We run small assembly, packing and machine-loading cells at many plants, and our own fitters repair them.
We need a compact six-axis robot arm that stands on our machine tables.

1. Carry 3 kg, gripper included. Most cycles carry about 1 kg, sixteen hours a day. Allow load moments of 4.41 N·m at forearm roll and wrist tilt, and 2.94 N·m at tool turn.
2. Reach 600 mm from the base's turning axis to the wrist's centre. Turn at least 300° at the base, tilt the wrist 120° each way and turn the tool 300° each way.
3. Reach 4 m/s at full stretch by the base's turn alone, and return to a point within ±0.03 mm.
4. Stand on 200 by 360 mm of table, cable plugs not counted, and weigh at most 30 kg. The tables have four M8 threads on a 150 mm square and two 8 mm dowels, 156 mm apart and 45 mm ahead of the square's centre.
5. Offer a tool face to ISO 9409-1-31.5-4-M5.
6. Run from our controller: six 200 V amplifiers for 1,100 W of motors in all, 24 V and 5 V, through one 37-pin power cable and one 19-pin signal cable.
7. Bring four 4 mm air lines and a nine-pin signal socket near the wrist, with no line hanging outside the arm.
8. Let no load drop when power fails, and keep the position count for a year unpowered.
9. Stop an overrun of the base, shoulder or elbow mechanically: at half speed without damage, at full speed with repair allowed.
10. Let fitters change motors and the parts due for regular replacement on site, without opening a joint or pulling out wiring.
11. Drop no grease on goods. The plants are dry and indoors.
12. We take 1,000 a year at a middle price. The maker is a machine builder that assembles by hand with straight drivers, and its tooling must pay back within two years.

---

**What the load asks of a 600 mm arm**

The moments say where the load may sit. Three kilograms weigh 29.4 N, so 4.41 N·m puts their centre 150 mm from the wrist's tilt axis, and 2.94 N·m puts it 100 mm off the tool's axis. I number the joints J1 at the base to J6 at the tool.

With J2 directly over J1, the shoulder would carry the load on a 750 mm lever. I put J2 100 mm ahead of J1 and make both long links 250 mm. That gives 100 + 250 + 250 = 600 mm, and the load's lever at J2 falls to 650 mm, or 19 N·m instead of 22. I estimate the arm's own weight at 26 N·m when it is stretched level. J2 therefore holds about 45 N·m with 3 kg and 32 N·m with the usual 1 kg.

**Gears without play, motors beside them**

A planetary gear with one arcminute of play would move the wrist 0.17 mm at 600 mm. That rules it out against ±0.03 mm, so every joint gets a strain wave reducer with its own crossed roller bearing.

A motor in line with the J2 reducer would add 110 mm to its 29 mm, next to a drum that is already 110 mm wide. I lay the motors beside the joints and drive through toothed belts of 3 mm pitch. The shoulder is then 180 mm wide over its covers.

The belts also set the speeds. J1 turns at 450°/s, which is 75 rpm. Times 50 in the reducer and 56:35 in the belt, that is 6,000 rpm from a 6,500 rpm motor. The other motors run between about 5,900 and 6,250 rpm.

The torques, needed against rated and peak:

- J1 carries no weight. I estimate 2.8 kg·m² at full stretch, so its 73 N·m peak gives 26 rad/s² and full speed in 0.3 s.
- J2 needs 32 N·m in normal work and is rated 44, with a peak of 96. The reducer sets the limit, since the motor could give 1.27 × 81 × 0.7 = 72 N·m.
- J3 needs about 17 N·m with 3 kg and is rated 21, with a peak of 44.
- J4 needs 4.41 N·m and is rated 7.
- J5 needs 4.65 N·m with the wrist's own weight and is rated 5.
- J6 needs 2.94 N·m and is rated 3.5.

The J2 belt pulls hardest: 96 / (81 × 0.7) / 0.0191 m = 89 N, against about 101 N for a 9 mm belt. J2 and J3 turn in forks, with the reducer on one side and a 55 mm bore ball bearing on the other, so the reducer's bearing doesn't carry the arm alone. J1, J4 and J6 have only their reducers' bearings. J1's sees roughly 60 N·m of tilting moment at rest and over 100 at J2's peak. I still have to check all three against the supplier's limits.

The motors are two of 400 W, one of 150 W and three of 50 W, 1,100 W in all.

**Keeping the hand short**

A J6 motor in the wrist would have to stand in front of the J5 drive. Its 58 mm body would start about 30 mm out and push the J6 reducer from 42 to 88 mm, which adds 46 mm to the hand. With the same gripper, J5 would then carry 29.4 × 0.196 = 5.8 N·m against its rated 5. So the J5 and J6 motors lie across the forearm. J6 is driven by a shaft on the J5 axis and a pair of mitre gears, and the tool face stays 71 mm from J5. The price is that J5 also turns the J6 drive, and the controller has to correct for it.

**Links, covers and small pieces**

The links are hollow, with openings on several sides. Cut from solid, the upper arm alone would start as a block of about 17 kg. Die casting would need moving cores in five large dies, which 1,000 arms a year don't repay. I choose sand castings in A356 with cores, heat treated to T6, then milled and painted. General walls are 5 mm and the base column's are 11 mm. The J2 peak bends the full column ring with only 96,000 / 165,000 = 0.6 MPa, and with under 3 MPa where the cable way and the service window open it, so strength doesn't set that wall. Heavy bosses need chills in the mould.

The covers above the base are moulded ABS, drawn in one direction so that the moulds stay simple. Motor plates are laser-cut steel with slots that set belt tension. Input shafts and caps are turned from C45, pulleys from 6061 aluminium. The tool flange is 303 stainless steel, a disc 56 mm across and 6 mm thick with a step of 40 mm on it, 6 mm high.

**A way through for wires and air**

The harness has to pass J1 to J4 without rubbing on anything that spins. J1 and J4 have hollow input shafts, each with a fixed stainless sleeve inside, of 21 and 15 mm bore. At J2 and J3 the harness goes through hollow trunnions on the far side, while the belts of these joints lie on the near side. Clips on both sides of the twisting joints keep pull off the plugs. The air lines and the nine-pin socket end at a plate on top of the forearm.

Four lithium cells in the base keep the encoders counting: 4 × 1.2 Ah / 0.3 mA = 16,000 hours.

**Ending an overrun**

Polyurethane buffers stop J1, J2 and J3. The links of J2 and J3 would meet each other only a few degrees past first touch, so the strokes there are short, 3.5 to 6 mm. J2 needs the longest one forward, where its drive may push on at its peak. A 14 mm buffer with 4.4 mm of stroke would take 21 J there, but meet 14 + 96 × 4.4 / 46 = 23 J at half speed. I make it 18 mm thick, and its 6 mm of stroke cost 2° of forward swing. The base has room for a sliding steel dog between two longer buffers.

These are estimates, with the arm stretched and 3 kg centred at the tool face:

- J1 takes 50 J and meets 22 J at half speed, 87 J at full speed.
- J2 takes 29 J forward and 70 J backward, and meets 14 and 57 J.
- J3 takes 13 J and meets 4 and 18 J.

**Putting it together**

The J1 stop goes into the base first, then the shoulder with its reducer. The upper arm slides between the shoulder's cheeks, and the trunnion and input cap close the joint from outside. The elbow, already joined to the forearm, goes in the same way, and the wrist follows. The harness is threaded last, before the covers.

On J1 and J4 both pulley flanges sit at the free shaft ends. Their motors slide 5.5 mm inward so that the belt drops over.

**Check against the brief**

1. Load: not shown yet for J2. J4, J5 and J6 cover their moments. Holding 3 kg at full stretch and full overhang takes J2 to about 45 N·m, just over its rated 44, so it needs a stronger reducer, unless the buyer can do without long holds there. The rating limits the mean, which counts by the cube of the torque: even with 3 kg in every second cycle it is ((32³ + 45³) / 2)^(1/3) = 40 N·m, but that leaves out starts and stops, at up to 96 N·m. Each joint's mean over a real cycle must be worked out before release. Life at sixteen hours a day is to be tested.
2. Reach and ranges: met, with 600 mm, 340° at the base, ±135° of tilt and ±360° at the tool.
3. Speed: met, 7.85 rad/s × 0.6 m = 4.7 m/s. Repeatability is to be tested.
4. Table: met, 180 by about 324 mm over the sockets, with the given holes. Mass: met, at an estimated 27 kg.
5. Tool face: met. The four M5 threads, the 5 mm dowel hole, the 40 mm rim and the 20 mm centre bore follow the standard. On a plain 56 mm disc with a 12 mm bore, a gripper that centres on bore or rim would need an adapter. The step that carries both stands over the reducer's seven screws. Their wells open the bore by 2.4 mm each and leave 46 mm of its 63 mm round. The step lengthens the hand by 6 mm and weighs about 34 g. Even if that moves the load's centre from 150 to 156 mm, J5 carries 4.65 + 29.4 × 0.006 + 0.02 = 4.85 N·m, against its rated 5.
6. Controller: met, 200 V and 1,100 W through the two cables. 33 of the 37 power pins are used, and the two missing brakes need the other four; data and 5 V take 14 of the 19 signal pins.
7. Air and signals: partly missed. Everything runs inside as far as the port plate, but that sits about 156 mm behind the wrist's centre, so the gripper's own lines cross this stretch outside. The wrist's drives leave no way through, so I ask the buyer whether that may stay.
8. Power failure: partly missed. J2, J3 and J5 have brakes, and J5's holds 0.16 × 81 = 13 N·m. At the motor, J2's must hold 45 / 81 = 0.56 N·m and J3's 17 / (51 × 1.4) = 0.24 N·m, which the supplier has yet to confirm. J4 and J6 have none, so a load off their axes can roll down against friction alone. Both need a brake like J5's: 0.16 × 50 = 8 N·m is enough. Elbow and forearm must make room; in the forearm, beside two motors and a brake, that is still to be shown. The count is kept for about 22 months: met.
9. Overrun: half speed isn't shown yet. The buffers of J1, J3 and J2 backward take its energy by estimate, but the blow on bearings and reducers must be worked out, then tested. J2 forward has nothing to spare if its drive pushes on at its peak: 14 J plus 96 × 6 / 46 = 13 J, plus about 2 J from the arm's weight, against 29 J. It needs a larger buffer, or less torque near that end. At full speed the buffers of J1, J2 forward and J3 bottom out, and J2's rear stop may overload bearings. After such a crash, stops, bearings and reducer need inspection.
10. Repair: motors, cells and five of the seven belts meet it. The J1 and J4 belts miss it, because the harness runs through their pulleys and must be drawn back first. A spare for one change must be tied round the harness behind each sleeve's bracket, clear of the turning pulley, and renewed with the harness; whether it fits has to be tried. Without their belts J2, J3 and J5 have no brake, so arm and hand must be propped up before a motor or belt comes off. A prop and a printed warning must come with each robot; neither is in the model yet.
11. Grease: the reducers of J1 to J5 have shaft seals and O-rings or gasket. J6 on its input side, and the J1 and J4 shafts at the end away from the belt, have only sealed ball bearings. The harness is greased where it twists, and the covers have no gaskets. No output bearing is drawn with a seal, and J6's opens right behind the tool flange: the supplier must confirm seals, or I must add them. Leakage is to be tested.
12. Cost: not costed, so price and two-year payback are open and need quotes before release. Patterns and one-way moulds suit the volume. Access with straight drivers is still to be tried.

One more weak spot is the folded elbow, where the forearm's port hood passes the upper arm by only about 1 mm. Sand castings vary by as much, so hood or upper arm must first give more room. I want that measured on the first castings.

**No release with joints that can fall**

The model that follows doesn't have the two brakes, the spare belts, the prop and the warning yet. They hold up its release, and so do the open points above and the buyer's answers on the gripper's lines and long holds.

design.py (build123d, millimetres) builds the pieces and their assembly, and ends with product, the parts list, where each made piece names the folder of its shop programs. Its other words: bodies: what moves as one, the first standing still; joins: how the copies of a body hold; joints: a tree, each at 0 in the pose drawn; couples: gears, screws, belts and cables; cables: drawn only; order: each copy with the way it comes from, and how far; show: about six seconds of the product at work; stands: false if it is held, hung or bolted down; mounted: what a wall, door or bench holds; yearly: how many are made in a year; spec: the ratings, loads, sizes and flows of such a product; drives: what moves each axis; tools: tool points with their payload. Part 1 of 5:

FILE: design.py
"""Compact six-axis robot arm, 600 mm reach, 3 kg payload.

Each link is drawn about its own joint with the upper arm upright and the forearm level.
Forward is -x. The belts lie on the near side (-y), the harness on the far side (+y).
"""

import math
from collections import defaultdict, namedtuple
from functools import cache, partial

from build123d import *


# ---------------------------------------------------------------- axes
J2_AHEAD, J2_HEIGHT, UPPER_ARM, FOREARM, HAND = 100, 320, 250, 250, 65
POSE = {"J1": 0, "J2": 31, "J3": -36, "J4": 0, "J5": -30, "J6": 0}
RANGE = {"J1": (-170, 170), "J2": (-158, 65), "J3": (-51, 225), "J4": (-200, 200), "J5": (-135, 135), "J6": (-360, 360)}
OVERRUN = 0.5  # past these ranges J2 and J3 meet their buffers
NEAR, FAR = -1, 1
BOTH = (NEAR, FAR)

# ---------------------------------------------------------------- shop sizes
DRAFT, POCKET_DRAFT = math.tan(math.radians(1.2)), math.tan(math.radians(2))  # cast faces rise toward the parting
STOCK, WALL, LEAD_IN = 1.5, 5, 0.5  # machining stock, cast wall, chamfer at every seat
PLAY, FLOAT = 0.03, 0.1  # off a spigot that slides in; on a bore in which a cap centres itself
TIGHT = {8: 0.015, 10: 0.015, 14: 0.02}  # interference of a wave generator on its ground seat, by its H6 bore
N7, G7, K5 = 0.02, 0.02, 0.005  # off a seat that grips a ring or a pin; on a seat in which a ring slides; on a journal
END_ROOM, MARK_D, MARK_DEEP = 0.5, 2, 0.5  # left along a stack for its tolerances; origin marks
PITCH = {2.5: 0.45, 3: 0.5, 4: 0.7, 5: 0.8, 8: 1.25, 10: 0.75}
CLEAR = {2.5: 2.9, 3: 3.4, 4: 4.5, 5: 5.5, 8: 9}
CLOSE = {3: 3.2, 4: 4.3}  # where the screws locate a bracket
HEAD = {2.5: (4.5, 2), 3: (5.5, 2.5), 4: (7, 3), 5: (8.5, 4), 8: (13, 6)}  # ISO 4762: head, key
SUNK_HEAD = {5: (11.2, 3)}  # ISO 10642

# ---------------------------------------------------------------- base
COLUMN_R, RING_R, RING_FOOT, RING_TOP = 77, 79, 173.5, 190
GROOVE_R, GROOVE_FLOOR, WELL_R = 75.5, 180, 53
J1_MARK = 236  # angle of the origin marks on the ring and on the neck
FOOT, FOOT_THICK, FOOT_HOLES, BASE_WALL = 180, 18, 150, 11
FOOT_DOWEL, FOOT_DOWELS = 8, [(-45, -78), (-45, 78)]  # H7, for two ISO 2338 pins in the table
BOX_END, BOX_HALF, BOX_TOP, MOTOR_DECK = 212, 60, 124, 92
BOX_WAY = 45  # half width of the cable way and the belt way between column and box
HATCH, PANEL_WINDOW = (90, 202, 45), (43, 16, 80)  # x, x, half width; half width, z, z
BOTTOM_HOLE, BOTTOM_PLATE, BOTTOM_RECESS = 112, 134, 6
SERVICE_FACE, SERVICE_CENTRE, SERVICE_WINDOW, SERVICE_PAD = 80, (0, 77), (42, 37), (55, 46)
SERVICE_SCREWS = [(x, z) for x in (-48.5, 48.5) for z in (-30, 30)]
BRACKET_SEAT, BRACKET_THICK, BRACKET_SCREWS, BASE_EARTH = 88, 2, [(-47, 0), (47, 0)], (-46, -13)
# The J1 stop is a dog that slides in a curved pocket, between two buffers and under a keeper. Its long foot keeps it from tipping.
POCKET_CIRCLE, POCKET_WIDE, POCKET_DEEP, POCKET_SWEEP = 64, 16, 20, 49.5
KEEPER_CIRCLE, KEEPER_WIDE, KEEPER_THICK, KEEPER_ANGLES, DOG_SWEEP = 63.5, 22, 6, (63, 75), 15
KEEPER_SEAT, KEEPER_SWEEP = GROOVE_FLOOR - KEEPER_THICK, KEEPER_ANGLES[-1]
BUFFER, BUFFER_WALL, BUFFER_R, BUFFER_CIRCLE, BUFFER_ANGLE = (14, 32, 20), 4.5, 1, 63.1, 39
DOG_FOOT, DOG_HEAD, DOG_THICK, DOG_LEVELS = (56.3, 71.7), (62.5, 70.3), (14, 8), (19.8, 26.5, 35)  # radii; neck and head; tops of foot, neck and head

# ---------------------------------------------------------------- shoulder
NECK_R, NECK_FOOT, SHOULDER_FOOT = 62, 182, 201
SPIGOT_D, SHOULDER_FLOOR = 100, 178
SHOULDER_X, SHOULDER_Y, SHOULDER_ROOM = 61.5, 63.5, 55
CHEEK_SLOPE, CHEEK_IN, CHEEK_PAD, CHEEK_SEAT, SEAM = 38, 57, 56, 62, 78
# along and across the cheek from J2: centre and radius of each arc, hollow ones negative
CHEEK_ARCS = [(0, 0, 57), (54.5, -82.5, -40.5), (93, -16.5, 35), (116, 0, 50.5), (93, 16.5, 35), (54.5, 82.5, -40.5)]
CHEEK_SCREWS = [(1, -49.5), (1, 49.5), (120, -43), (120, 43)]
ROOF, ROOF_START, ROOF_KNEE = 55, 96, (80.5, 33)
ROOF_WINDOW, ROOF_SCREWS = (110, 152, 48), [(104, -56), (104, 56)]
RIB_WIDE, RIB_PROUD, RIB_TOP = 13, 3.5, 230
PEG_D, PEG_CIRCLE, PEG_ANGLE, PEG_SEAT = 15, 67, 221, SHOULDER_FOOT + 1
PEG_TIP, PEG_FOOT, PEG_SHANK, PEG_THREAD = 11, 181.5, (13, 12), (8, 12)
# Forward, J2 ends on a buffer in a curved groove of the upper arm. The steel stop that carries it goes in through a window in the far cheek, and is screwed down.
STOP_CIRCLE, STOP_GROOVE, STOP_WINDOW, STOP_SEAT, STOP_FLANGE = 46, (14, 20), 13, 70, 6
STOP_ANGLE, STOP_AHEAD, WINDOW_SWEEP, STOP_SWEEP = 180 - CHEEK_SLOPE, 10, 17, 36  # the window's middle; from there to the buffer, its ends and the screws
PAD_SEAT, PAD_REACH = 61, 84  # backward, the arm's rear wall lands on a pad in the roof, so far behind the arm's middle and along it

# ---------------------------------------------------------------- upper arm
DRUM_R, DRUM_HALF, TINE_IN, TINE_PAD, TINE_SEAT = 56.5, 55, 61.5, 61, 67
TINE_ARCS = [(-51, 115, 100), (345.5, 195, -300), (0, UPPER_ARM, 48), (-345.5, 195, -300), (51, 115, 100)]
TINE_HEEL, REAR_HEEL, ARM_WAIST = (-11, 98.5, 38), (4, 105.5, 45), (349, 90, -300)
TINE_SCREWS = [(x, z) for x in (-42, 42) for z in (128.5, 247)]
CROTCH_R, SCOOP_R, SCOOP_BLEND = 121, 60, 2.5
SCOOPS = [(-49, 167, 39), (49, 186, -45)]  # a point on the axis and its lean
SIDE_HOLES, FRONT_HOLES = [(-39.5, 63.5), (39.5, 63.5)], (70, 105)
SOCKET_SPOT, SOCKET_THREAD = (11, 7), (8, 14)  # a stop bolt in one of the side holes narrows the range of J2
# J3 ends where a buffer on the elbow's lug meets the anvil in the far tine. Only when its stroke is used up does the stop screw meet the rib in the near tine.
ANVIL, ANVIL_HIGH, LUG_HALF, LUG_REACH, LUG_FLOOR = (50, 67.5), 8.5, 10, 54.5, 49.5
BACKSTOP, BACKSTOP_WIDE, BACKSTOP_HIGH = (53.5, 223.5, 276.5), 10, 6  # circle and angles

# ---------------------------------------------------------------- elbow
ELBOW_FRONT, ELBOW_SEAM, ELBOW_BACK, ELBOW_HALF, ELBOW_TOP, ELBOW_BOTTOM = -64, 53, 77, 51, 58, -75
# half of the section: y, z, corner radius
ELBOW_SECTION = [(40, ELBOW_BOTTOM, 4), (40, -49, 2), (ELBOW_HALF, -40, 2), (ELBOW_HALF, 43, 6), (21, ELBOW_TOP, 3)]
ELBOW_NOSE = [(-22, ELBOW_TOP + 3, 2), (ELBOW_FRONT - STOCK, 45.5, 3), (ELBOW_FRONT - STOCK, -47, 3), (-20, ELBOW_BOTTOM - 3, 2)]
HUB_R, HUB_END, ELBOW_ROUND, TOP_PAD = 46.5, 60, 6, (-3, 40, 18)  # the pad: x, x, half width
BULGE_TOP, BULGE_BOTTOM, ELBOW_LIP = 32, -62, 4
ELBOW_SCREWS = [(-45, 39), (45, 39), (-34, -69), (34, -69)]
STOP_SCREW, SPARE_STOP, LAMP_X, LAMP_SEAT, LAMP_THREAD = (-52, 22), (-39.5, 38), -38, 57.5, 10
J4_BRACKET_SEAT, J4_BRACKET_SCREWS, ELBOW_EARTH = -6, [(-20, 38), (20, 38)], (36, 48)

# ---------------------------------------------------------------- forearm
FORK_IN, FORK_PAD, FORK_SEAT, FORK_SEAM, FORK_ROOT = 29, 27.5, 32.5, 40, -183
ROOT_BLEND, FORK_BLEND = [(29, -1), (35, 0.5), (39.5, 3.5), (43, 7.5), (48, 15)], 1.5  # height and set-back of the fork's root; its inner edges
FORE_HIGH, FORE_END, FORE_NECK, NECK_END, WRIST_CHEEK = 45, -69, 43, -65.5, 30
FORE_ARCS = [(-228, 125, -95), (-173, 37, 8)]
FORE_TAPER = [(-138, 15, 30), (-96, 67.5, -30), (FORE_END - 3, 34, 3)]
FORE_SQUARE = [(-138, 15.1, 30), (-96, 74.6, -30), (FORE_END - 3, 41.6, 3)]
FORE_SCREWS = [(-277, 0), (-240, 25.5), (-240, -25.5), (-175.5, 39.5), (-175.5, -39.5), (-73.5, 0)]
FORE_COVER_LOW, FORE_COVER_HIGH, FORE_STEP, FORE_FLAT = 7, 14, (-182, -169), 31
FORE_FALL, BEVEL_FALL = 0.01, 0.045  # slopes of the covers' flat and bevels toward the elbow, where they roll between the tines
HOOD_FRONT, HOOD_TOP, HOOD_HALF, TROUGH_FLOOR = -92, 56.5, (25.5, 37), 37.5
AIR_PORTS, USER_PORT = [(-28.5, 42.8), (-21.5, 49.5), (21.5, 49.5), (28.5, 42.8)], 46.5  # a nine-pin plug's hood, 33 x 16, passes between the fittings
PORT_SCREWS = [(-28.5, 49.3), (28.5, 49.3)]
PLUG_WAY, PLUG_RAMP, PLUG_HALF = -138, -164, 18  # the channel in which that hood lies
BARB_LEANS = (65, 55, -55, -65)

# ---------------------------------------------------------------- wrist and tool flange
WRIST_R, WRIST_HALF, WRIST_STEP, NOSE, NOSE_HALF = 29.5, 26.5, -8, 32, 17
DRUM_D, FLANGE_THICK, FLANGE_BORE = 56, 6, 12
TOOL_RIM, TOOL_BORE, TOOL_FACE = 40, 20, HAND + 6  # h8 and H7, on the step that stands on the flange's disc; its end
TOOL_CIRCLE, TOOL_THREAD, TOOL_DOWEL = 31.5, 5, 5
FLANGE_CIRCLE, FLANGE_SCREWS = 24, (-9, 27, 63, 99, 171, 207, 243)
FLANGE_FLAT, FLAT_ANGLE = 27, 135  # the flat on the rim

# ---------------------------------------------------------------- screwed buffers
# Polyurethane of 70 Shore D, which takes about 8 J/cm3 when squeezed by a third.
# across, along the bar that it is cut from, along the blow; corner radius, depth over the screws' heads, their places and length
Buffer = namedtuple("Buffer", "wide long thick r free screws screw_long")
BUFFERS = {
    "J2 front buffer": Buffer(12, 19, 18, 3, 6.5, [(0, 0)], 16),  # 6 of stroke, about 29 J
    "J2 rear buffer": Buffer(16, 50, 10, 1, 4, [(0, -16), (0, 16)], 8),  # 3.6 of stroke, about 70 J
    "J3 buffer": Buffer(11, 19, 10, 1, 4, [(0, 0)], 8),  # 3.5 of stroke, about 13 J
}

# ---------------------------------------------------------------- covers
COVER_HIGH, COVER_BEVEL, COVER_WALL, COVER_SEAT, COVER_POCKET = 12, 8.5, 2.2, 4, 11

# ---------------------------------------------------------------- drives
# outside, pilot, flexspline cup, length, outer ring, wave generator width and bore (on J1 and J4, that of its hollow shaft),
# outer and inner screw circle, screw, screws outside and inside, ratio
Reducer = namedtuple("Reducer", "d pilot cup long ring wave bore outer inner screw n_outer n_inner ratio")
REDUCER = {
    "J1": Reducer(90, 70, 51, 29, 17, 8, 23, 84, 62, 3, 12, 16, 50),
    "J2": Reducer(90, 70, 51, 29, 17, 8, 14, 84, 62, 3, 12, 16, 80),
    "J3": Reducer(80, 60, 43, 26.5, 16, 7, 10, 74, 54, 3, 12, 16, 50),
    "J4": Reducer(70, 50, 35, 23.5, 14, 6, 17, 64, 44, 3, 8, 8, 50),
    "J5": Reducer(48, 36, 26.5, 14, 10, 5, 8, 43, 31.5, 2.5, 6, 6, 80),
}
BEARING = {"688": (8, 16, 5), "6900": (10, 22, 6), "6902": (15, 28, 7), "6804": (20, 32, 7), "6806": (30, 42, 7), "6811": (55, 72, 9)}
SEALED = {"688": (1.3, 2.5), "6900": (3, 6), "6902": (6, 10), "6804": (6, 11), "6806": (9, 17), "6811": (30, 53)}  # all are 2RS: grams of the inner and of the outer ring
J1_FACE, J4_FACE, PILOT = 170, -67.5, 2  # where the flexsplines bear; depth of a pilot
J1_MOTOR, J2_MOTOR, J3_MOTOR, J4_MOTOR = 132.5, (112.5, -3), (9, 94), (-8, -48)
J5_MOTOR, J6_MOTOR, J5_BRAKE = (-155, -15), (-115.5, -10), (-155, 19.5)
# square, pilot, screw circle, screw, shaft and its length, plate thickness
Frame = namedtuple("Frame", "square pilot circle screw shaft long plate")
BIG, SMALL, BRAKE = Frame(60, 50, 70, 5, 14, 23, 3), Frame(38, 30, 45, 3, 8, 18, 2), Frame(27, 14, 21, 2.5, 8, 17, 2)
# frame, then the lengths of stator, brake and encoder
MOTOR = {"J1": (BIG, 62, 0, 18), "J2": (BIG, 62, 30, 18), "J3": (SMALL, 66, 26, 16), "Wrist": (SMALL, 42, 0, 16)}
# Each circuit has a plug of its own, too wide or too thick for the other sockets in its link. The wrist's pass the J4 sleeve beside the other leads.
PLUGS, WRIST_PLUGS, BRAKE_PLUG, PLUG_DEEP = [(12, 7), (9, 8.5)], [(10, 4.5), (7.5, 6)], (11.5, 3), 4  # power, encoder
# frame, slots, their screw, the way in which they run
PLATE = {
    "J1 motor plate": (BIG, [(x, y) for x in (-14, 14) for y in (-37, 37)], 4, 0),
    "J2 motor plate": (BIG, [(x, y) for x in (-37, 37) for y in (-13, 13)], 4, 0),
    "Cross motor plate": (SMALL, [(-26, 0), (26, 0)], 3, 90),
    "Wrist motor plate": (SMALL, [(-26, 0), (26, 0)], 3, 0),
    "Brake plate": (BRAKE, [(-20, 0), (20, 0)], 3, 90),
}
SLOT_TRAVEL = 2.5
BELT_SLACK = {"J1 motor plate": 5.5, "Cross motor plate": 5.5}  # the J1 and J4 motors slide in so far, and their belts drop over the flanges
# cartridge of an input shaft: wall that it passes, its outer face, bearing, seal's bore and width, pulley seat
Cartridge = namedtuple("Cartridge", "wall proud bearing seal seal_wide end")
CARTRIDGE = {
    "J2": Cartridge(CHEEK_SEAT - CHEEK_PAD, 10, "6902", 18, 4, 14),
    "J3": Cartridge(TINE_SEAT - TINE_PAD, 9, "6900", 12, 4, 8),
    "J5": Cartridge(FORK_SEAT - FORK_PAD, 7, "688", 10, 3, 8),
}
# hollow input shaft: bearing, length past the flexspline's face, seal's outside, outside of the cable sleeve and of its bushes
Hollow = namedtuple("Hollow", "bearing end seal sleeve bush")
HOLLOW = {"J1": Hollow("6806", 74, 37, 22, 27), "J4": Hollow("6804", 57.5, 28, 16, 20)}
HOLLOW_WEB, HOLLOW_SEAL, SLEEVE_WALL = 12.5, 4, 0.5
# Wave washer behind the bearing in the moving link: thickness, fitted and free height. They press with 175 and 83 N; the gears thrust with 116 and 45 N at most.
Washer = namedtuple("Washer", "thick gap free")
WASHER = {"J1": Washer(0.8, 1, 1.9), "J4": Washer(0.5, 0.7, 1.4)}
BUSH_LONG, BUSH_FLANGE, BUSH_SOCKET, BUSH_MOUTH, BUSH_TIGHT = 5, 1, 3, 1.8, 0.06
CAP_CORD, CAP_GLAND, CAP_GROOVE = 1.5, 1.2, (-3.5, -1.5)  # O-ring on an input cap, squeezed 20%
TRUNNION_D, TRUNNION_SPIGOT, TRUNNION_BORE, TRUNNION_CIRCLE, TRUNNION_FLANGE = 73, 59, 47, 66, 3
PIVOT_D, PIVOT_SPIGOT, PIVOT_CIRCLE = 48, 33, 42  # the wrist's trunnion
BELT_PITCH, BELT_BACK, CORD_LINE = 3, 1.2, 0.38  # HTD 3M
GAP_ROOT, GAP_TIP, GAP_DEEP, GAP_FLANK = 1.02, 0.3, 1.25, 12  # tooth gap of an HTD 3M pulley: radii, depth, flare of each flank
# teeth, bore, belt width, set screws, diameter of the hub (0: the hub is the flange)
Pulley = namedtuple("Pulley", "teeth bore belt screw hub")
PULLEY = {
    "J1 pulley": Pulley(56, 30, 9, 4, 0), "Large motor pulley": Pulley(35, 14, 9, 4, 27),
    "J2 pulley": Pulley(40, 14, 9, 4, 0), "J2 motor pulley": Pulley(40, 14, 9, 4, 28),
    "J3 pulley": Pulley(35, 8, 9, 3, 0), "J3 motor pulley": Pulley(25, 8, 9, 3, 18),
    "J4 pulley": Pulley(36, 20, 6, 3, 0), "Elbow pulley": Pulley(28, 8, 6, 3, 18),
    "J5 pulley": Pulley(20, 8, 4, 2.5, 0), "Wrist pulley": Pulley(20, 8, 4, 2.5, 15), "Twin pulley": Pulley(24, 8, 4, 2.5, 15),
}
HUB_LONG, SET_SCREW_LONG = {2.5: 4, 3: 5, 4: 6.5}, {2.5: 4, 3: 4, 4: 5}  # by the set screw
PULLEY_NOSE, PULLEY_FLANGE, BELT_ROOM, FLAT = 0.5, 1, 1, 0.5
Key = namedtuple("Key", "wide long in_shaft in_hub")
KEY = {8: Key(2, 12, 1.2, 1), 14: Key(5, 14, 3, 2.3)}  # DIN 6885 A, by the shaft
MOTOR_BELT, BRAKE_BELT = {"J1": 16, "J2": 16, "J3": 13.5, "J4": 11, "J5": 9, "J6": 9}, 15  # from a motor's face to the middle of its belt
MITRE_TEETH, MITRE_MODULE, MITRE_BACK, MITRE_BORE, MITRE_HUB, MITRE_SCREW = 16, 1, 17.9, 6, 13.3, 14.5
DRUM_SPIGOT, DRUM_FLOOR, DRUM_CIRCLE = (22, 21), 37, 30  # diameter and start of the spigot
J6_D, J6_SEAT, J6_FLANGE, J6_CIRCLE, J6_OUTPUT, J6_RATIO = 50, 42, 11, 44, 31, 50

# ---------------------------------------------------------------- panels, board, harness
SHEET, PANEL_THICK = 1.5, 2
BOTTOM_CIRCLE, HATCH_SCREWS = 123, [(x, y) for x in (103, 192) for y in (-50, 50)]
PANEL_SCREWS = [(y, z) for y in (-48.5, 48.5) for z in (20, 76)]
# place, shell, hole in the panel, square of the screws; the power socket has the sizes of a CPC receptacle of shell 23, with 37 contacts of size 16
Inlet = namedtuple("Inlet", "at shell hole square")
INLET = {"Power socket": Inlet((-18.5, 56), 40, 41, 36.5), "Signal socket": Inlet((24, 60), 24, 24.5, 25)}
PANEL_USER, PANEL_AIR = (-21, 23.5), [(y, z) for y in (20, 34) for z in (23, 35)]
DSUB_POSTS, DSUB_NOSE, DSUB_CUT, DSUB_SLANT = 12.5, (16.3, 7.9), (20.5, 11.4), 10  # nine-pin D-sub, IEC 60807-3, with the cut-out for rear mounting
BOARD, BOARD_HOLES = (76, 52, 1.6), [(x, y) for x in (-33, 33) for y in (-21, 21)]
STANDOFF, STANDOFF_D, STANDOFF_HOLE = 8, 4.2, 4.15  # self-clinching
ENCODER_PLUGS, SIGNAL_PLUG, BATTERY_PLUG = [(x, y) for y in (-19, 19) for x in (-18, 0, 18)], (31, 0), (-31, 0)
HOLDER_X, HOLDER_SCREWS, CELL_D, CELL_LONG, CELL_ROW = 184, 37, 14.5, 25, (-24, -8, 8, 24)  # 1/2 AA cells
# A clip holds the harness on each side of every joint in which it twists.
CLIP_BORE, CLIP_REACH = {"Large harness clip": 22, "Harness clip": 19, "Forearm clip": 15, "Branch clip": 10}, 15
BASE_CLIP, BRANCH_CLIP, CHEEK_CLIP, TINE_CLIP, ELBOW_CLIP, FORE_CLIP = (CLIP_REACH, 66), (33, 8, 238), (66, 13), (5, 188), (26, CLIP_REACH), (-105, 17)
TAB_HALF, K_FACTOR = 6, 0.38  # the harness bracket's tab, which carries the base's clip
CHEEK_EARTH, TINE_EARTH, FORE_EARTH, LUG_TAIL, LUG_BARREL = (43, 29), (22, 124), (-128, 22), 14, 5.5


# ================================================================ drawing aids
def polar(r, angle):
    return r * math.cos(math.radians(angle)), r * math.sin(math.radians(angle))


def circle_of(count, d, start=0):
    return [polar(d / 2, start + 360 * k / count) for k in range(count)]


def on_cheek(u, v, *rest):
    """x and z of a place given along and across the shoulder's cheek."""
    c, s = polar(1, CHEEK_SLOPE)
    return (u * c + v * s - J2_AHEAD, J2_HEIGHT - u * s + v * c, *rest)


def front(x):
    """The plane at x; it is drawn on in y and z."""
    return Plane.YZ.offset(x)


def side(y):
    """The plane at y; it is drawn on in x and z."""
    return Plane.XZ.offset(-y)


def level(z):
    return Plane.XY.offset(z)


def roof(height):
    """The shoulder's slanted top; it is drawn on along the cheek and in y."""
    (x, z), (c, s) = on_cheek(0, ROOF + height), polar(1, CHEEK_SLOPE)
    return Plane((x, 0, z), x_dir=(c, 0, -s), z_dir=(s, 0, c))


def landing(x):
    """The plane at x of the upper arm as it meets its rear buffer; it is drawn on along the arm and in y."""
    c, s = polar(1, RANGE["J2"][1] + OVERRUN)
    return Plane((x * c - J2_AHEAD, 0, J2_HEIGHT - x * s), x_dir=(s, 0, c), z_dir=(-c, 0, s))


def rounded(corners):
    """The arcs of an anticlockwise polygon whose corners (x, y, radius) are rounded."""
    arcs = []
    for a, b, c in zip(corners[-1:] + corners, corners, corners[1:] + corners[:1]):
        into, away = (Vector(b[:2]) - Vector(a[:2])).normalized(), (Vector(c[:2]) - Vector(b[:2])).normalized()
        r = math.copysign(b[2], into.cross(away).Z)
        centre = Vector(b[:2]) + Vector(-into.Y - away.Y, into.X + away.X) * (r / (1 + into.dot(away)))
        arcs.append((centre.X, centre.Y, r))
    return arcs


def oblong(x0, x1, y0, y1, r):
    return rounded([(x0, y0, r), (x1, y0, r), (x1, y1, r), (x0, y1, r)])


def about(centre, half_x, half_y, r):
    return oblong(centre[0] - half_x, centre[0] + half_x, centre[1] - half_y, centre[1] + half_y, r)


def band(radius, wide, sweep):
    """A curved strip with round ends, which reaches sweep to each side of x."""
    start, end = ((*polar(radius, s * sweep), wide / 2) for s in BOTH)
    return [start, (0, 0, radius + wide / 2 - 0.01), end, (0, 0, wide / 2 - radius + 0.01)]


def square_end(radii, angle, short):
    """The inner and outer corner of a curved bar, which ends so far short of the line at angle, and parallel to it."""
    return [(*polar(r, angle - math.degrees(math.asin((short + 1) / r))), 1) for r in (radii[0] + 1, radii[1] - 1)]


def curved_bar(radii, angle, short):
    """A bar with such an end to each side of x."""
    inner, outer = square_end(radii, angle, short)
    return [*((x, -y, r) for x, y, r in (inner, outer)), (0, 0, radii[1] - 0.01), outer, inner, (0, 0, 0.01 - radii[0])]


def spans(arcs, inset=0.0):
    """Start, middle, end and radius of each arc of an outline, with the outline moved in by inset."""
    normals = []
    for a, b in zip(arcs, arcs[1:] + arcs[:1]):
        way = Vector(b[:2]) - Vector(a[:2])
        normals.append(math.degrees(math.atan2(way.Y, way.X) - math.acos((a[2] - b[2]) / way.length)))
    out = []
    for (x, y, r), n0, n1 in zip(arcs, normals[-1:] + normals, normals):
        sweep = (n1 - n0) % 360 if r > 0 else -((n0 - n1) % 360)
        radius = max(r - inset, 0.8) if r > 0 else min(r - inset, -0.8)
        centre = Vector(x, y) - Vector(polar((radius - r + inset) / math.cos(math.radians(sweep / 2)), n0 + sweep / 2)) if radius != r - inset else Vector(x, y)
        out.append((*(centre + Vector(polar(radius, n0 + sweep * k)) for k in (0, 0.5, 1)), radius))
    return out


def outline(arcs, inset=0.0):
    """A closed line of arcs (x, y, radius), anticlockwise, joined by their tangents."""
    if len(arcs) == 1:
        return Wire.make_circle(arcs[0][2] - inset, Plane(origin=arcs[0][:2]))
    parts, edges = spans(arcs, inset), []
    for this, following in zip(parts, parts[1:] + parts[:1]):
        edges += [Edge.make_three_point_arc(*this[:3]), Edge.make_line(this[2], following[0])]
    return Wire(edges)


def prism(plane, arcs, start, end, inset=0.0):
    return Solid.extrude(plane(start) * Face(outline(arcs, inset)), plane(end).origin - plane(start).origin)


def curved_slot(centre, ends, wide):
    """Start, middle and end of the four arcs round a slot that runs anticlockwise about centre, through three places."""
    centre, ends = Vector(centre), [Vector(p) for p in ends]
    out = [(p - centre).normalized() * wide / 2 for p in ends]
    outer, inner = ([p + v * s for p, v in zip(ends, out)] for s in (1, -1))
    return [outer, [outer[2], ends[2] + out[2].rotate(Axis.Z, 90), inner[2]], inner[::-1], [inner[0], ends[0] + out[0].rotate(Axis.Z, -90), outer[0]]]


def bow(radius, start, end):
    """The centre and three places of an arc about the origin."""
    return [(0, 0), *(polar(radius, angle) for angle in (start, (start + end) / 2, end))]


def curved_prism(plane, places, wide, start, end):
    line = Wire([Edge.make_three_point_arc(*arc) for arc in curved_slot(places[0], places[1:], wide)])
    return Solid.extrude(plane(start) * Face(line), plane(end).origin - plane(start).origin)


def lofted(plane, arcs, *rows):
    """A loft through one outline; each row is a place and an inset, and may bring its own outline."""
    return Solid.make_loft([plane(at) * outline(own[0] if own else arcs, inset) for at, inset, *own in rows], ruled=True)


def drafted(arcs, half, true_at, inset=0.0):
    """A side outline drawn out to both sides of the parting at y = 0, with draft; it has its size at y = true_at."""
    return lofted(side, arcs, *((y, inset + (abs(y) - true_at) * DRAFT) for y in (-half, 0, half)))


def rod(plane, centre, d, start, end, d_end=None):
    a, b = (plane(at).from_local_coords(tuple(centre)) for at in (start, end))
    if d_end:
        return Solid.make_cone(d / 2, d_end / 2, (b - a).length, Plane(a, z_dir=b - a))
    return Solid.make_cylinder(d / 2, (b - a).length, Plane(a, z_dir=b - a))


def chamfered(corners):
    """The points of a turned section from its corners (diameter, z) or (diameter, z, chamfer)."""
    points = []
    for a, b, c in zip(corners[-1:] + corners, corners, corners[1:] + corners[:1]):
        here = Vector(b[0] / 2, b[1])
        points += [here + (Vector(n[0] / 2, n[1]) - here).normalized() * b[2] for n in (a, c)] if len(b) > 2 else [here]
    return [(p.X, p.Y) for p in points]


def turned(corners):
    """Revolves a section about z in the part that is being built."""
    revolve(Plane.XZ * Face(Wire.make_polygon(chamfered(corners))), Axis.Z)


def take(*solids):
    for solid in solids:
        add(solid, mode=Mode.SUBTRACT)


def keep(solid):
    add(solid, mode=Mode.INTERSECT)


def edges_at(part, axis, *places):
    return [e for at in places for e in part.edges() if all(abs((e @ t).dot(axis.direction) - at) < 0.001 for t in (0, 0.5, 1))]


# ================================================================ outlines
CHEEK = [on_cheek(*arc) for arc in CHEEK_ARCS]
CHEEK_HOLES = [on_cheek(*p) for p in CHEEK_SCREWS]
TINE = [REAR_HEEL, *TINE_ARCS, TINE_HEEL]
ARM = [(0, 0, DRUM_R), ARM_WAIST, *TINE_ARCS, (-ARM_WAIST[0], *ARM_WAIST[1:])]
HEEL_FOOT = TINE_HEEL[1] - TINE_HEEL[2]
TINE_ROOT = rounded([(-49.6, HEEL_FOOT, TINE_HEEL[2]), (49.6, HEEL_FOOT, REAR_HEEL[2]), (49.6, 400, 1), (-49.6, 400, 1)])
FORE_SEAM, FORE_BODY = ([(-FOREARM, 0, WRIST_CHEEK), *((x, -z, r) for x, z, r in FORE_ARCS + rear), *(FORE_ARCS + rear)[::-1]] for rear in (FORE_TAPER, FORE_SQUARE))
SHOULDER_PLAN = rounded([(s * (SHOULDER_X + crown), s * y, r) for s in (1, -1) for y, crown, r in ((-SHOULDER_Y, 0, 6), (0, SHOULDER_Y * DRAFT, 50), (SHOULDER_Y, 0, 6))])
SHOULDER_SIDE = rounded([(-SHOULDER_X - 1, SHOULDER_FOOT, 3), (80, SHOULDER_FOOT, 1), on_cheek(185, ROOF + STOCK, 1), on_cheek(ROOF_START, ROOF + STOCK, 2),
                         on_cheek(*ROOF_KNEE, 10), (-51, 274.5, 6), (-SHOULDER_X - 0.2, 253, 30)])


def mirrored(half):
    return rounded([*half, *((-y, z, r) for y, z, r in half[::-1])])


def crowned(half):
    """A section whose top and bottom rise toward the parting, for draft."""
    (y0, z0, _), (y1, z1, _) = half[0], half[-1]
    return rounded([(0, z0 - y0 * DRAFT, 50), *half, (0, z1 + y1 * DRAFT, 50), *((-y, z, r) for y, z, r in half[::-1])])


ELBOW = crowned(ELBOW_SECTION)
ELBOW_SIDE = rounded([*ELBOW_NOSE, (ELBOW_SEAM + STOCK, ELBOW_BOTTOM - 3, 1), (ELBOW_SEAM + STOCK, ELBOW_TOP + 3, 1)])
HOOD_SECTION = [(HOOD_HALF[1], TROUGH_FLOOR - 2, 1), (HOOD_HALF[1], 45.5, 8), (HOOD_HALF[0], HOOD_TOP, 10)]


# ================================================================ the links' outer shapes
@cache
def base_skin():
    with BuildPart() as skin:
        turned([(0, -5), (2 * COLUMN_R, -5), (2 * COLUMN_R, RING_FOOT - 0.5), (2 * RING_R, RING_FOOT), (2 * RING_R, RING_TOP + 5), (0, RING_TOP + 5)])
        half = FOOT / 2
        plan = rounded([(s * (half + crown), s * y, r) for s in (1, -1) for y, crown, r in ((-half, 0, 15), (0, half * DRAFT, 50), (half, 0, 15))])
        add(prism(level, plan, -5, 2 * FOOT_THICK) & drafted(oblong(-FOOT, FOOT, -20, FOOT_THICK, 3), half + 1, half))  # foot
        add(drafted(oblong(0, BOX_END + STOCK, -20, BOX_TOP + STOCK, 5), BOX_HALF, BOX_HALF))  # motor box
        add(lofted(side, about(SERVICE_CENTRE, *SERVICE_PAD, 10), (45, -1), (SERVICE_FACE, 0)))  # service pad
        keep(drafted(oblong(-FOOT, 2 * FOOT, -STOCK, RING_TOP + STOCK, 1), half + 1, half))
    return skin.part


@cache
def shoulder_skin():
    with BuildPart() as skin:
        add(drafted(SHOULDER_SIDE, SHOULDER_Y + 1, SHOULDER_Y))
        keep(prism(level, SHOULDER_PLAN, NECK_FOOT, J2_HEIGHT + 20))
        for s in BOTH:
            add(lofted(side, CHEEK, (s * CHEEK_IN, 0.4), *((s * y, (y - SEAM) * DRAFT) for y in (CHEEK_IN + 0.8, SEAM + STOCK))))
        add(rod(level, (0, 0), 2 * NECK_R - 1, NECK_FOOT - 2, SHOULDER_FOOT + 2) & drafted(oblong(-80, 80, NECK_FOOT + 1, 220, 1), 70, NECK_R))
        add(rod(level, (0, 0), SPIGOT_D, J1_FACE - 8, NECK_FOOT + 2) & drafted(oblong(-80, 80, J1_FACE - PILOT - 1, 220, 1), 70, SPIGOT_D / 2))
        rib = lambda more: mirrored([(RIB_WIDE / 2 + more, SHOULDER_FOOT - 0.5, 0.8), (RIB_WIDE / 2 + more, RIB_TOP + more, 4 + more)])
        rows = [(-2, 2), (1, 2), (1.8, 0.6), (2.6, 0), (RIB_PROUD, -0.4), (RIB_PROUD + 0.7, -1.2), (RIB_PROUD + 1, -2.4)]  # blended at its root and its crest
        add(lofted(front, None, *((-SHOULDER_X - proud, 0, rib(more)) for proud, more in rows)))
    return skin.part


def scoops(more=0):
    """The room that the elbow and the folded forearm take from the upper arm."""
    ways = [Plane((x, 0, z), x_dir=(0, 1, 0), z_dir=(polar(1, lean)[1], 0, polar(1, lean)[0])) for x, z, lean in SCOOPS]
    return [rod(side, (0, UPPER_ARM), 2 * (CROTCH_R + more), -TINE_IN - more, TINE_IN + more), *(Solid.make_cylinder(SCOOP_R + more, 150, way.offset(-110)) for way in ways)]


@cache
def upper_arm_block():
    """The upper arm before its fork and scoops are cut."""
    with BuildPart() as block:
        add(drafted(ARM, SEAM + STOCK, SEAM))
        for s in BOTH:
            shoulder_room = prism(side, oblong(-80, 80, -80, 97, 1), s * (DRUM_HALF - 3), s * 90)
            edge = lofted(side, ARM, (s * (DRUM_HALF - 4), -2.2), (s * (DRUM_HALF - 0.6), 0.2), (s * DRUM_HALF, 1.6))
            take(shoulder_room - edge - lofted(side, TINE_ROOT, *((s * y, (y - SEAM) * DRAFT) for y in (40, 95))))
    return block.part


@cache
def upper_arm_skin():
    with BuildPart() as skin:
        add(upper_arm_block())
        take(*scoops())
        scoop = skin.faces().sort_by_distance((-DRUM_R / 2, 0, FRONT_HOLES[1]))[0]
        fillet([edge for edge in scoop.edges() if (edge @ 0.5).X < -45], SCOOP_BLEND)
        fillet([edge for edge in edges_at(skin, Axis.Y, -TINE_IN, TINE_IN) if (edge @ 0.5).Z > UPPER_ARM - CROTCH_R + 20], SCOOP_BLEND - 0.7)
    return skin.part


@cache
def elbow_skin():
    with BuildPart() as skin:
        add(prism(front, ELBOW, ELBOW_FRONT - 5, ELBOW_SEAM + 5))
        keep(lofted(side, ELBOW_SIDE, *((y, (abs(y) - ELBOW_HALF) * DRAFT) for y in (-ELBOW_HALF - 1, 0, ELBOW_HALF + 1))))
        half = [(ELBOW_BACK, ELBOW_HALF + 9, 1), (ELBOW_FRONT + 0.5, ELBOW_HALF - 0.2, ELBOW_ROUND), (ELBOW_FRONT - 5, 20, 1)]
        keep(prism(level, rounded([*half, *((x, -y, r) for x, y, r in half[::-1])]), ELBOW_BOTTOM - 5, ELBOW_TOP + 5))
        add(drafted(oblong(*TOP_PAD[:2], ELBOW_TOP - 3, ELBOW_TOP + 1, 1), TOP_PAD[2], TOP_PAD[2]))
        for s in BOTH:
            add(lofted(side, [(0, 0, HUB_R)], (s * 34, -3), (s * (ELBOW_HALF + 0.3), -2.5), (s * (ELBOW_HALF + 3), -0.2), (s * (HUB_END + STOCK), 0)))
        add(rod(level, (LAMP_X, 0), 15, 50, LAMP_SEAT + 4) & drafted(about((LAMP_X, 0), 12, LAMP_SEAT + STOCK, 1), 9, 9))
        for at in (STOP_SCREW, SPARE_STOP):
            add(lofted(side, [(*at, 7)], (-38, -2), (0.2 - ELBOW_HALF, -1.4), (-ELBOW_HALF - 0.6, -0.4), (-ELBOW_HALF - 2.5, 0.3)))
    return skin.part


@cache
def forearm_block():
    """The forearm before its fork and the trough under the ports are cut."""
    with BuildPart() as block:
        rows = [(FORK_SEAM + STOCK, STOCK * DRAFT, FORE_SEAM), (FORK_SEAM - 1, -DRAFT, FORE_SEAM), (FORK_IN - 1, -0.3)]
        add(lofted(side, FORE_BODY, *((-y, *rest) for y, *rest in rows), (0, -FORK_SEAM * DRAFT), *rows[::-1]))
        add(rod(front, (0, 0), 2 * FORE_NECK, FORE_END - 3, NECK_END + 4) & drafted(oblong(-90, NECK_END + STOCK, -60, 60, 1), FORK_SEAM - 2, FORK_SEAM - 2))
        slope = rounded([(-100, 30, 1), (FORE_END - 1, 30, 1), (FORE_END - 1, 46, 2), (-84, HOOD_TOP + 1, 10), (-100, HOOD_TOP + 2, 1)])
        add(prism(front, crowned(HOOD_SECTION), HOOD_FRONT - 2, FORE_END) & drafted(slope, 40, 0))
    return block.part


def plug_way(more=0):
    ramp = rounded([(PLUG_RAMP, FORE_HIGH + 2, 1), (PLUG_WAY, TROUGH_FLOOR, 10), (HOOD_FRONT, TROUGH_FLOOR, 1), (HOOD_FRONT, 75, 1), (PLUG_RAMP, 75, 1)])
    return prism(side, ramp, -PLUG_HALF - more, PLUG_HALF + more, -more)


def trough():
    ramp = rounded([(-142, FORE_HIGH + 2, 1), (-114, TROUGH_FLOOR, 10), (HOOD_FRONT, TROUGH_FLOOR, 1), (HOOD_FRONT, 75, 1), (-142, 75, 1)])
    ports = rounded([(-128, FORE_HIGH - 2, 1), (-116, TROUGH_FLOOR + 1.2, 10), (HOOD_FRONT, TROUGH_FLOOR + 0.3, 1), (HOOD_FRONT, 73, 1), (-128, 73, 1)])
    half = HOOD_HALF[1]
    return prism(side, ramp, -31, 31) + prism(side, oblong(-120, HOOD_FRONT, FORE_HIGH - 3, 74, 1), -half - 1, half + 1) + prism(side, ports, 4 - half, half - 4) + plug_way()


@cache
def forearm_skin():
    with BuildPart() as skin:
        add(forearm_block())
        take(prism(level, oblong(-300, FORK_ROOT, -FORK_IN, FORK_IN, 9), -60, 60))
        fillet([edge for edge in edges_at(skin, Axis.Y, -FORK_IN, FORK_IN) if (edge @ 0.5).X < FORK_ROOT - 10], FORK_BLEND)
        for s in (-1, 1):
            take(lofted(level, None, *((s * z, 0, oblong(-220, FORK_ROOT + back, 0.5 - FORK_IN, FORK_IN - 0.5, 9)) for z, back in ROOT_BLEND)))
        take(trough())
    return skin.part


@cache
def wrist_skin():
    with BuildPart() as skin:
        end = WRIST_HALF + STOCK
        add(lofted(side, [(0, 0, WRIST_R)], (-end, 1), (WRIST_STEP - 1, 0.5), (WRIST_STEP, -0.4), (0, -0.6), (end, 0)))
        add(drafted(oblong(-NOSE - STOCK, 0, -NOSE_HALF, NOSE_HALF, 1), NOSE_HALF - 2, NOSE_HALF))
    return skin.part


# ================================================================ covers
def screw_pockets(plane, arcs, screws, way, seat, top, d):
    """A recess for each screw head, which opens out through the cover's rim."""
    rim, pockets = outline(arcs), []
    for p in screws:
        out = (rim.distance_to_with_closest_points(Vector(p))[1] - Vector(p)).normalized() * d
        pockets.append([(*p, d / 2), (p[0] + out.X, p[1] + out.Y, d / 2 + 0.5)])
    recesses = [lofted(plane, pocket, (way * seat, 0), (way * top, (seat - top) * 2 * POCKET_DRAFT)) for pocket in pockets]
    bosses = [lofted(plane, pocket, (-way, -1.3), (way * top, -1.3 - top * 2 * POCKET_DRAFT)) for pocket in pockets]
    return recesses, bosses


@cache
def side_cover_shapes(link, s):
    """Outside and room of a bevelled side cover, whose rim lies on y = 0."""
    arcs, screws = (CHEEK, CHEEK_HOLES) if link == "shoulder" else (TINE, TINE_SCREWS)
    recesses, bosses = screw_pockets(side, arcs, screws, s, COVER_SEAT, COVER_HIGH + 1, COVER_POCKET)
    brow = lambda less: Plane((0, s * (COVER_HIGH - less), UPPER_ARM + 31), z_dir=(0, -3 * s, -1))
    with BuildPart() as outside:
        add(lofted(side, arcs, (0, 0), (s * 1.5, 0.1), (s * COVER_HIGH, COVER_BEVEL)))
        fillet(edges_at(outside, Axis.Y, s * COVER_HIGH), 2)
        if link == "arm":
            split(bisect_by=brow(0))
        take(*recesses, *(rod(side, p, CLEAR[4], -s, s * (COVER_SEAT + 1), CLEAR[4] + 0.2) for p in screws))
    with BuildPart() as room:
        add(lofted(side, arcs, (-s * 0.5, COVER_WALL), (s, COVER_WALL + 0.2), (s * (COVER_HIGH - COVER_WALL), COVER_BEVEL + 1)))
        if link == "arm":
            split(bisect_by=brow(COVER_WALL + 0.1))
        take(*bosses)
    return outside.part, room.part


@cache
def forearm_cover_shapes(s):
    recesses, bosses = screw_pockets(side, FORE_SEAM, FORE_SCREWS, s, 3, FORE_COVER_HIGH + 1, 7.5)
    shapes = []
    for wall in (0, 2):
        with BuildPart() as shape:
            edge = [(s * (FORE_COVER_LOW + rise - wall / 2), wall + inset) for rise, inset in ((-2.8, 0.3), (-1.7, 0.6), (-0.7, 1.3), (0.5, 3))]
            add(lofted(side, FORE_SEAM, (-s * wall / 4, wall), *edge, (s * (FORE_COVER_HIGH + 1), wall + 4)))
            plan = [(-300, -5, 1), (-60, -5, 1), (-60, FORE_COVER_HIGH + FORE_FALL * (60 + FORE_STEP[1]), 1), (FORE_STEP[1], FORE_COVER_HIGH, 4),
                    (FORE_STEP[0], FORE_COVER_LOW, 2), (-300, FORE_COVER_LOW, 1)]
            keep(prism(level, rounded([(x, s * y, r) for x, y, r in plan][::s]), -60, 60, wall))
            for up in (-1, 1):
                split(bisect_by=Plane((J5_BRAKE[0], s * FORE_COVER_HIGH, up * FORE_FLAT), z_dir=(-7 * BEVEL_FALL, -s * 7, -up * 6)).offset(wall))
            take(*(bosses if wall else [*recesses, *(rod(side, p, CLEAR[3], -s, s * 4, CLEAR[3] + 0.15) for p in FORE_SCREWS)]))
        shapes.append(shape.part)
    return shapes

@cache
def top_cover_shapes():
    """Drawn on the shoulder's roof: x along the cheek, z away from the roof."""
    profile = rounded([(ROOF_START, -6, 1), (175, -6, 1), (175, 22, 1), (117, 11, 3), (111, 3, 1), (ROOF_START + 3, 3, 1.5)])
    shapes = []
    for wall in (0, COVER_WALL):
        with BuildPart() as shape:
            add(prism(side, profile, -70, 70, wall))
            keep(lofted(level, oblong(ROOF_START + 1, 162, -SHOULDER_Y, SHOULDER_Y, 6), (-wall / 4, wall), (20, wall + 0.7, oblong(ROOF_START + 1, 146.5 - wall / 4, -SHOULDER_Y, SHOULDER_Y, 6))))
            for p in ROOF_SCREWS:
                take(rod(level, p, 11, -1, 4, 11.4) if wall else rod(level, p, CLEAR[4], -1, 4, CLEAR[4] + 0.2))
        shapes.append(shape.part)
    return shapes


@cache
def elbow_cover_shapes():
    """Its rim lies on x = 0."""
    deep = ELBOW_BACK - ELBOW_SEAM
    profile = rounded([(-6, ELBOW_BOTTOM - 7, 1), (deep, BULGE_BOTTOM + 3, 4), (deep, BULGE_TOP - 1, 4), (ELBOW_LIP + 1, ELBOW_TOP, 2), (-6, ELBOW_TOP + 8, 1)])
    shapes = []
    for wall in (0, COVER_WALL):
        with BuildPart() as shape:
            add(lofted(front, ELBOW, (-wall / 4, wall), (deep + 1, wall + deep * POCKET_DRAFT)))
            keep(prism(side, profile, -60, 60, wall))
            for y, z in ELBOW_SCREWS:
                corner = about((y + math.copysign(9, y), z + math.copysign(9, z)), 15.5, 15.5, 5)
                take(lofted(front, corner, (-1 if wall else ELBOW_LIP, -wall * 0.8), (deep + 2, -wall * 0.8 - deep * POCKET_DRAFT)))
                if not wall:
                    take(rod(front, (y, z), CLEAR[4], -1, ELBOW_LIP + 1, CLEAR[4] + 0.2))
        shapes.append(shape.part)
    return shapes


def shelled(outside, room):
    with BuildPart() as cover:
        add(outside)
        take(room)
    return cover.part


def make_near_shoulder_cover():
    return shelled(*side_cover_shapes("shoulder", NEAR))


def make_far_shoulder_cover():
    return shelled(*side_cover_shapes("shoulder", FAR))


def make_near_arm_cover():
    return shelled(*side_cover_shapes("arm", NEAR))


def make_far_arm_cover():
    return shelled(*side_cover_shapes("arm", FAR))


def make_near_forearm_cover():
    return shelled(*forearm_cover_shapes(NEAR))


def make_far_forearm_cover():
    return shelled(*forearm_cover_shapes(FAR))


def make_shoulder_top_cover():
    return shelled(*top_cover_shapes())


def make_elbow_cover():
    return shelled(*elbow_cover_shapes())


# ================================================================ machined features
# A feature starts on plane(at) and goes depth into the metal; way is the side from which the tool comes.
# face: all that stands over plane(at), within an outline. pocket: an outline. slot: from one place to another.
# contour: all round an outline. arc: a slot about the first place, through the other three. teeth: the arcs of a gap, repeated about the axis, with a tooth on x.
# seat: a bored fit with a lead-in. recess: a milled round. spot: a flat-bottomed drill. back: a face behind a bore. sink: a hole for a countersunk screw.
Cut = namedtuple("Cut", "kind name plane at way places size depth")
CENTRE = [(0, 0)]


def seat(plane, at, way, place=(0, 0), spin=0):
    """A place on plane(at), with its z along way."""
    return Plane(plane(at).from_local_coords(tuple(place)), x_dir=plane(0).x_dir, z_dir=(plane(1).origin - plane(0).origin) * way).location * Rot(0, 0, spin)


def drilled_depth(cut):
    return cut.depth + 2 * PITCH[cut.size] if cut.kind == "tap" else cut.depth


def cutters(cut):
    kind, _, plane, at, way, places, d, depth = cut
    if kind == "face":
        return [prism(plane, places, at, at + way * 2 * depth)]
    if kind == "pocket":
        return [prism(plane, places, at - way * depth, at)]
    if kind == "slot":
        return [prism(plane, [(*p, d / 2) for p in places], at - way * depth, at)]
    if kind == "arc":
        return [curved_prism(plane, places, d, at - way * depth, at)]
    if kind == "teeth":
        ends = [places[-1][2], places[-1][2] * 1.1, places[0][0] * 1.1, places[0][0]]
        straights = [*zip(ends, ends[1:]), *((a[2], b[0]) for a, b in zip(places, places[1:]))]
        gap = Face(Wire([*(Edge.make_three_point_arc(*arc[:3]) for arc in places), *(Edge.make_line(*line) for line in straights)]))
        return [Solid.extrude(plane(at) * Rot(0, 0, 360 * (k + 0.5) / d) * gap, plane(at - way * depth).origin - plane(at).origin) for k in range(d)]
    if kind == "contour":
        return [prism(plane, places, at - way * depth, at, -5) - prism(plane, places, at - way * depth, at)]
    if kind in ("tap", "drill"):
        core, deep = d - PITCH[d] if kind == "tap" else d, drilled_depth(cut)
        section = [(d, 0), *([(d, -depth), (core, -depth)] if kind == "tap" else []), (core, -deep), (0, -deep - 0.18 * core)]
    elif kind == "ream":
        section = [(d, 0), (d, -depth - 0.6), (0, -depth - 0.6 - 0.18 * d)]
    elif kind == "sink":
        section = [(SUNK_HEAD[d][0], 0), (CLEAR[d], (CLEAR[d] - SUNK_HEAD[d][0]) / 2), (CLEAR[d], -depth), (0, -depth)]
    elif kind == "seat":
        section = [(d + 2 * LEAD_IN, 0), (d, -LEAD_IN), (d, -depth), (0, -depth)]
    else:
        d = d[0] if kind == "back" else d
        section = [(d, 0), (d, -depth), (0, -depth)]
    tool = Solid.revolve(Plane.XZ * Face(Wire.make_polygon(chamfered([(0, 0), *section]))), 360, Axis.Z)
    return [seat(plane, at, way, p, 17) * tool for p in places]


def machine(cuts):
    for cut in cuts:
        add(cutters(cut), mode=Mode.SUBTRACT, clean=False)


def outer_ring(joint):
    r = REDUCER[joint]
    return circle_of(r.n_outer, r.outer, 180 / r.n_outer)


def inner_ring(joint):
    r = REDUCER[joint]
    return circle_of(r.n_inner, r.inner, 180 / r.n_inner)


def moved(places, centre, angle=0, more=0):
    c, s = polar(1, angle)
    return [(centre[0] + x * c - y * s, centre[1] + x * s + y * c, *(r + more for r in rest)) for x, y, *rest in places]


def motor_screws(frame):
    return circle_of(4, frame.circle, 45) if frame is not BRAKE else circle_of(2, frame.circle)


def slot_ends(name, place, r):
    return moved([(-SLOT_TRAVEL / 2, 0, r), (BELT_SLACK.get(name, SLOT_TRAVEL / 2), 0, r)], place, PLATE[name][3])


def plate_outline(name):
    frame, slots, screw, _ = PLATE[name]
    corners = circle_of(2, frame.pilot, 90) if frame is BRAKE else motor_screws(frame)
    ears = [(*p, screw + 2.5) for p in slots]
    if name in BELT_SLACK:
        ears = ears[:2] + [slot_ends(name, p, screw + 2.5)[1] for p in slots[-2:]]
    return sorted([(*p, frame.screw + 1.5) for p in corners] + ears, key=lambda a: math.atan2(a[1], a[0]))


def plate_seat(name, plane, top, at, way, centre, angle=0, deep=7):
    return [Cut("pocket", f"{name} seat", plane, top, way, moved(plate_outline(name), centre, angle, SLOT_TRAVEL / 2), 0, abs(top - at)),
            Cut("tap", f"{name} screws", plane, at, way, moved(PLATE[name][1], centre, angle), PLATE[name][2], deep)]


def spline_seat(joint, plane, at, way, web):
    """Pilot, screw holes and the face under the heads for a circular spline that bears on plane(at)."""
    r = REDUCER[joint]
    return [Cut("recess", f"{joint} spline land", plane, at + way * (PILOT + STOCK), way, CENTRE, r.pilot + 3, STOCK),
            Cut("seat", f"{joint} spline pilot", plane, at + way * PILOT, way, CENTRE, r.pilot, PILOT),
            Cut("drill", f"{joint} spline screws", plane, at, way, inner_ring(joint), CLEAR[r.screw], web + 2),
            Cut("recess", f"{joint} screw face", plane, at - way * (web + 2), -way, CENTRE, r.inner + 6.5, 2)]


def shaft_seat(joint, plane, at, way):
    """The fixed side of a hollow joint: spline, bearing and, toward the belt, the shaft's seal."""
    h = HOLLOW[joint]
    d, outside, wide = BEARING[h.bearing]
    return [*spline_seat(joint, plane, at, way, HOLLOW_WEB),
            Cut("seat", f"{joint} input bearing", plane, at, way, CENTRE, outside + G7, wide),
            Cut("seat", "shaft seal", plane, at - way * wide, way, CENTRE, h.seal, HOLLOW_SEAL + END_ROOM),
            Cut("recess", "shaft way", plane, at - way * (wide + HOLLOW_SEAL + END_ROOM), way, CENTRE, d + 3, 3)]


def earth_point(plane, at, way, place, spin):
    """A bare face and a thread for an earth lug, whose tail points along spin."""
    return [Cut("pocket", "earth face", plane, at + way * 3, way, moved(oblong(-5.5, LUG_TAIL + 2, -5.5, 5.5, 5.2), place, spin), 0, 3),
            Cut("tap", "earth screw", plane, at, way, [place], 4, 7.5)]


def origin_mark(joint, plane, at, way, place):
    return Cut("drill", f"{joint} origin mark", plane, at + way, way, [place], MARK_D, MARK_DEEP + 1)


def cheek_cuts(joint, centre, top, pad, at, angle=0):
    """The belt side of a fork: the flexspline bears on its inside, the input cap on its outside."""
    r = REDUCER[joint]
    return [Cut("recess", f"{joint} cap face", side, -top, NEAR, [centre], r.d + 1, top - at),
            Cut("seat", f"{joint} cap bore", side, -at, NEAR, [centre], r.pilot + 2 + FLOAT, at - pad + 2),
            Cut("drill", f"{joint} flexspline screws", side, -at, NEAR, moved(outer_ring(joint), centre, angle), CLEAR[r.screw], at - pad + 2),
            Cut("back", f"{joint} flexspline face", side, -pad, NEAR, [centre], (r.d + 3, r.pilot + 2), 2)]


def trunnion_seat(joint, centre, at):
    return [Cut("recess", f"{joint} trunnion face", side, SEAM, FAR, [centre], TRUNNION_D + 1, SEAM - at),
            Cut("seat", f"{joint} trunnion bore", side, at, FAR, [centre], TRUNNION_SPIGOT, 7),
            Cut("tap", f"{joint} trunnion screws", side, at, FAR, moved(TRUNNION_SCREWS, centre), 3, 7)]


PIVOT_SCREWS, TRUNNION_SCREWS = circle_of(4, PIVOT_CIRCLE, 45), circle_of(6, TRUNNION_CIRCLE)
DRUM_SCREWS, J6_SCREWS, BOTTOM_SCREWS = circle_of(4, DRUM_CIRCLE, 45), circle_of(6, J6_CIRCLE), circle_of(4, BOTTOM_CIRCLE, 45)
J2_CENTRE, J2_MOTOR_AT, J4_MOTOR_AT = (-J2_AHEAD, J2_HEIGHT), on_cheek(*J2_MOTOR), (0, J4_MOTOR[1])
# a corner at each screw, and a notch for each of the cover's two top bosses
J3_CAP = sorted([(*p, 3) for p in outer_ring("J3")] + [(x, z - UPPER_ARM, -4.5) for x, z in TINE_SCREWS[1::2]], key=lambda a: math.atan2(a[1], a[0]))
J1_SPLINE, J4_SPLINE = J1_FACE - REDUCER["J1"].long, J4_FACE + REDUCER["J4"].long
J2_SPLINE, J3_SPLINE, J5_SPLINE = (REDUCER[j].long - pad for j, pad in (("J2", CHEEK_PAD), ("J3", TINE_PAD), ("J5", FORK_PAD)))


def side_pocket(arcs, screws, s, floor, top, rim, boss):
    """The drafted hollow under a side cover, with a boss at each of its screws."""
    pocket = lofted(side, arcs, (s * floor, rim + (top + 3 - floor) * POCKET_DRAFT), (s * (top + 3), rim))
    return pocket.cut(*(rod(side, p, boss + 1.2, s * (floor - 1), s * (top + 4), boss) for p in screws))


PANEL, FEET = oblong(-54, 54, PANEL_WINDOW[1] - 6, PANEL_WINDOW[2] + 6, 5), circle_of(4, FOOT_HOLES * math.sqrt(2), 45)
DOG_ANGLE, J1_DECK, J1_MOTOR_IN = PEG_ANGLE - 180, J1_SPLINE - HOLLOW_WEB, J1_MOTOR - BELT_SLACK["J1 motor plate"]
DOG_POCKET = bow(POCKET_CIRCLE, DOG_ANGLE - POCKET_SWEEP, DOG_ANGLE + POCKET_SWEEP)
KEEPER_RECESS, KEEPER_SCREWS = bow(KEEPER_CIRCLE, DOG_ANGLE - KEEPER_SWEEP, DOG_ANGLE + KEEPER_SWEEP), [polar(KEEPER_CIRCLE, s * angle) for s in BOTH for angle in KEEPER_ANGLES]
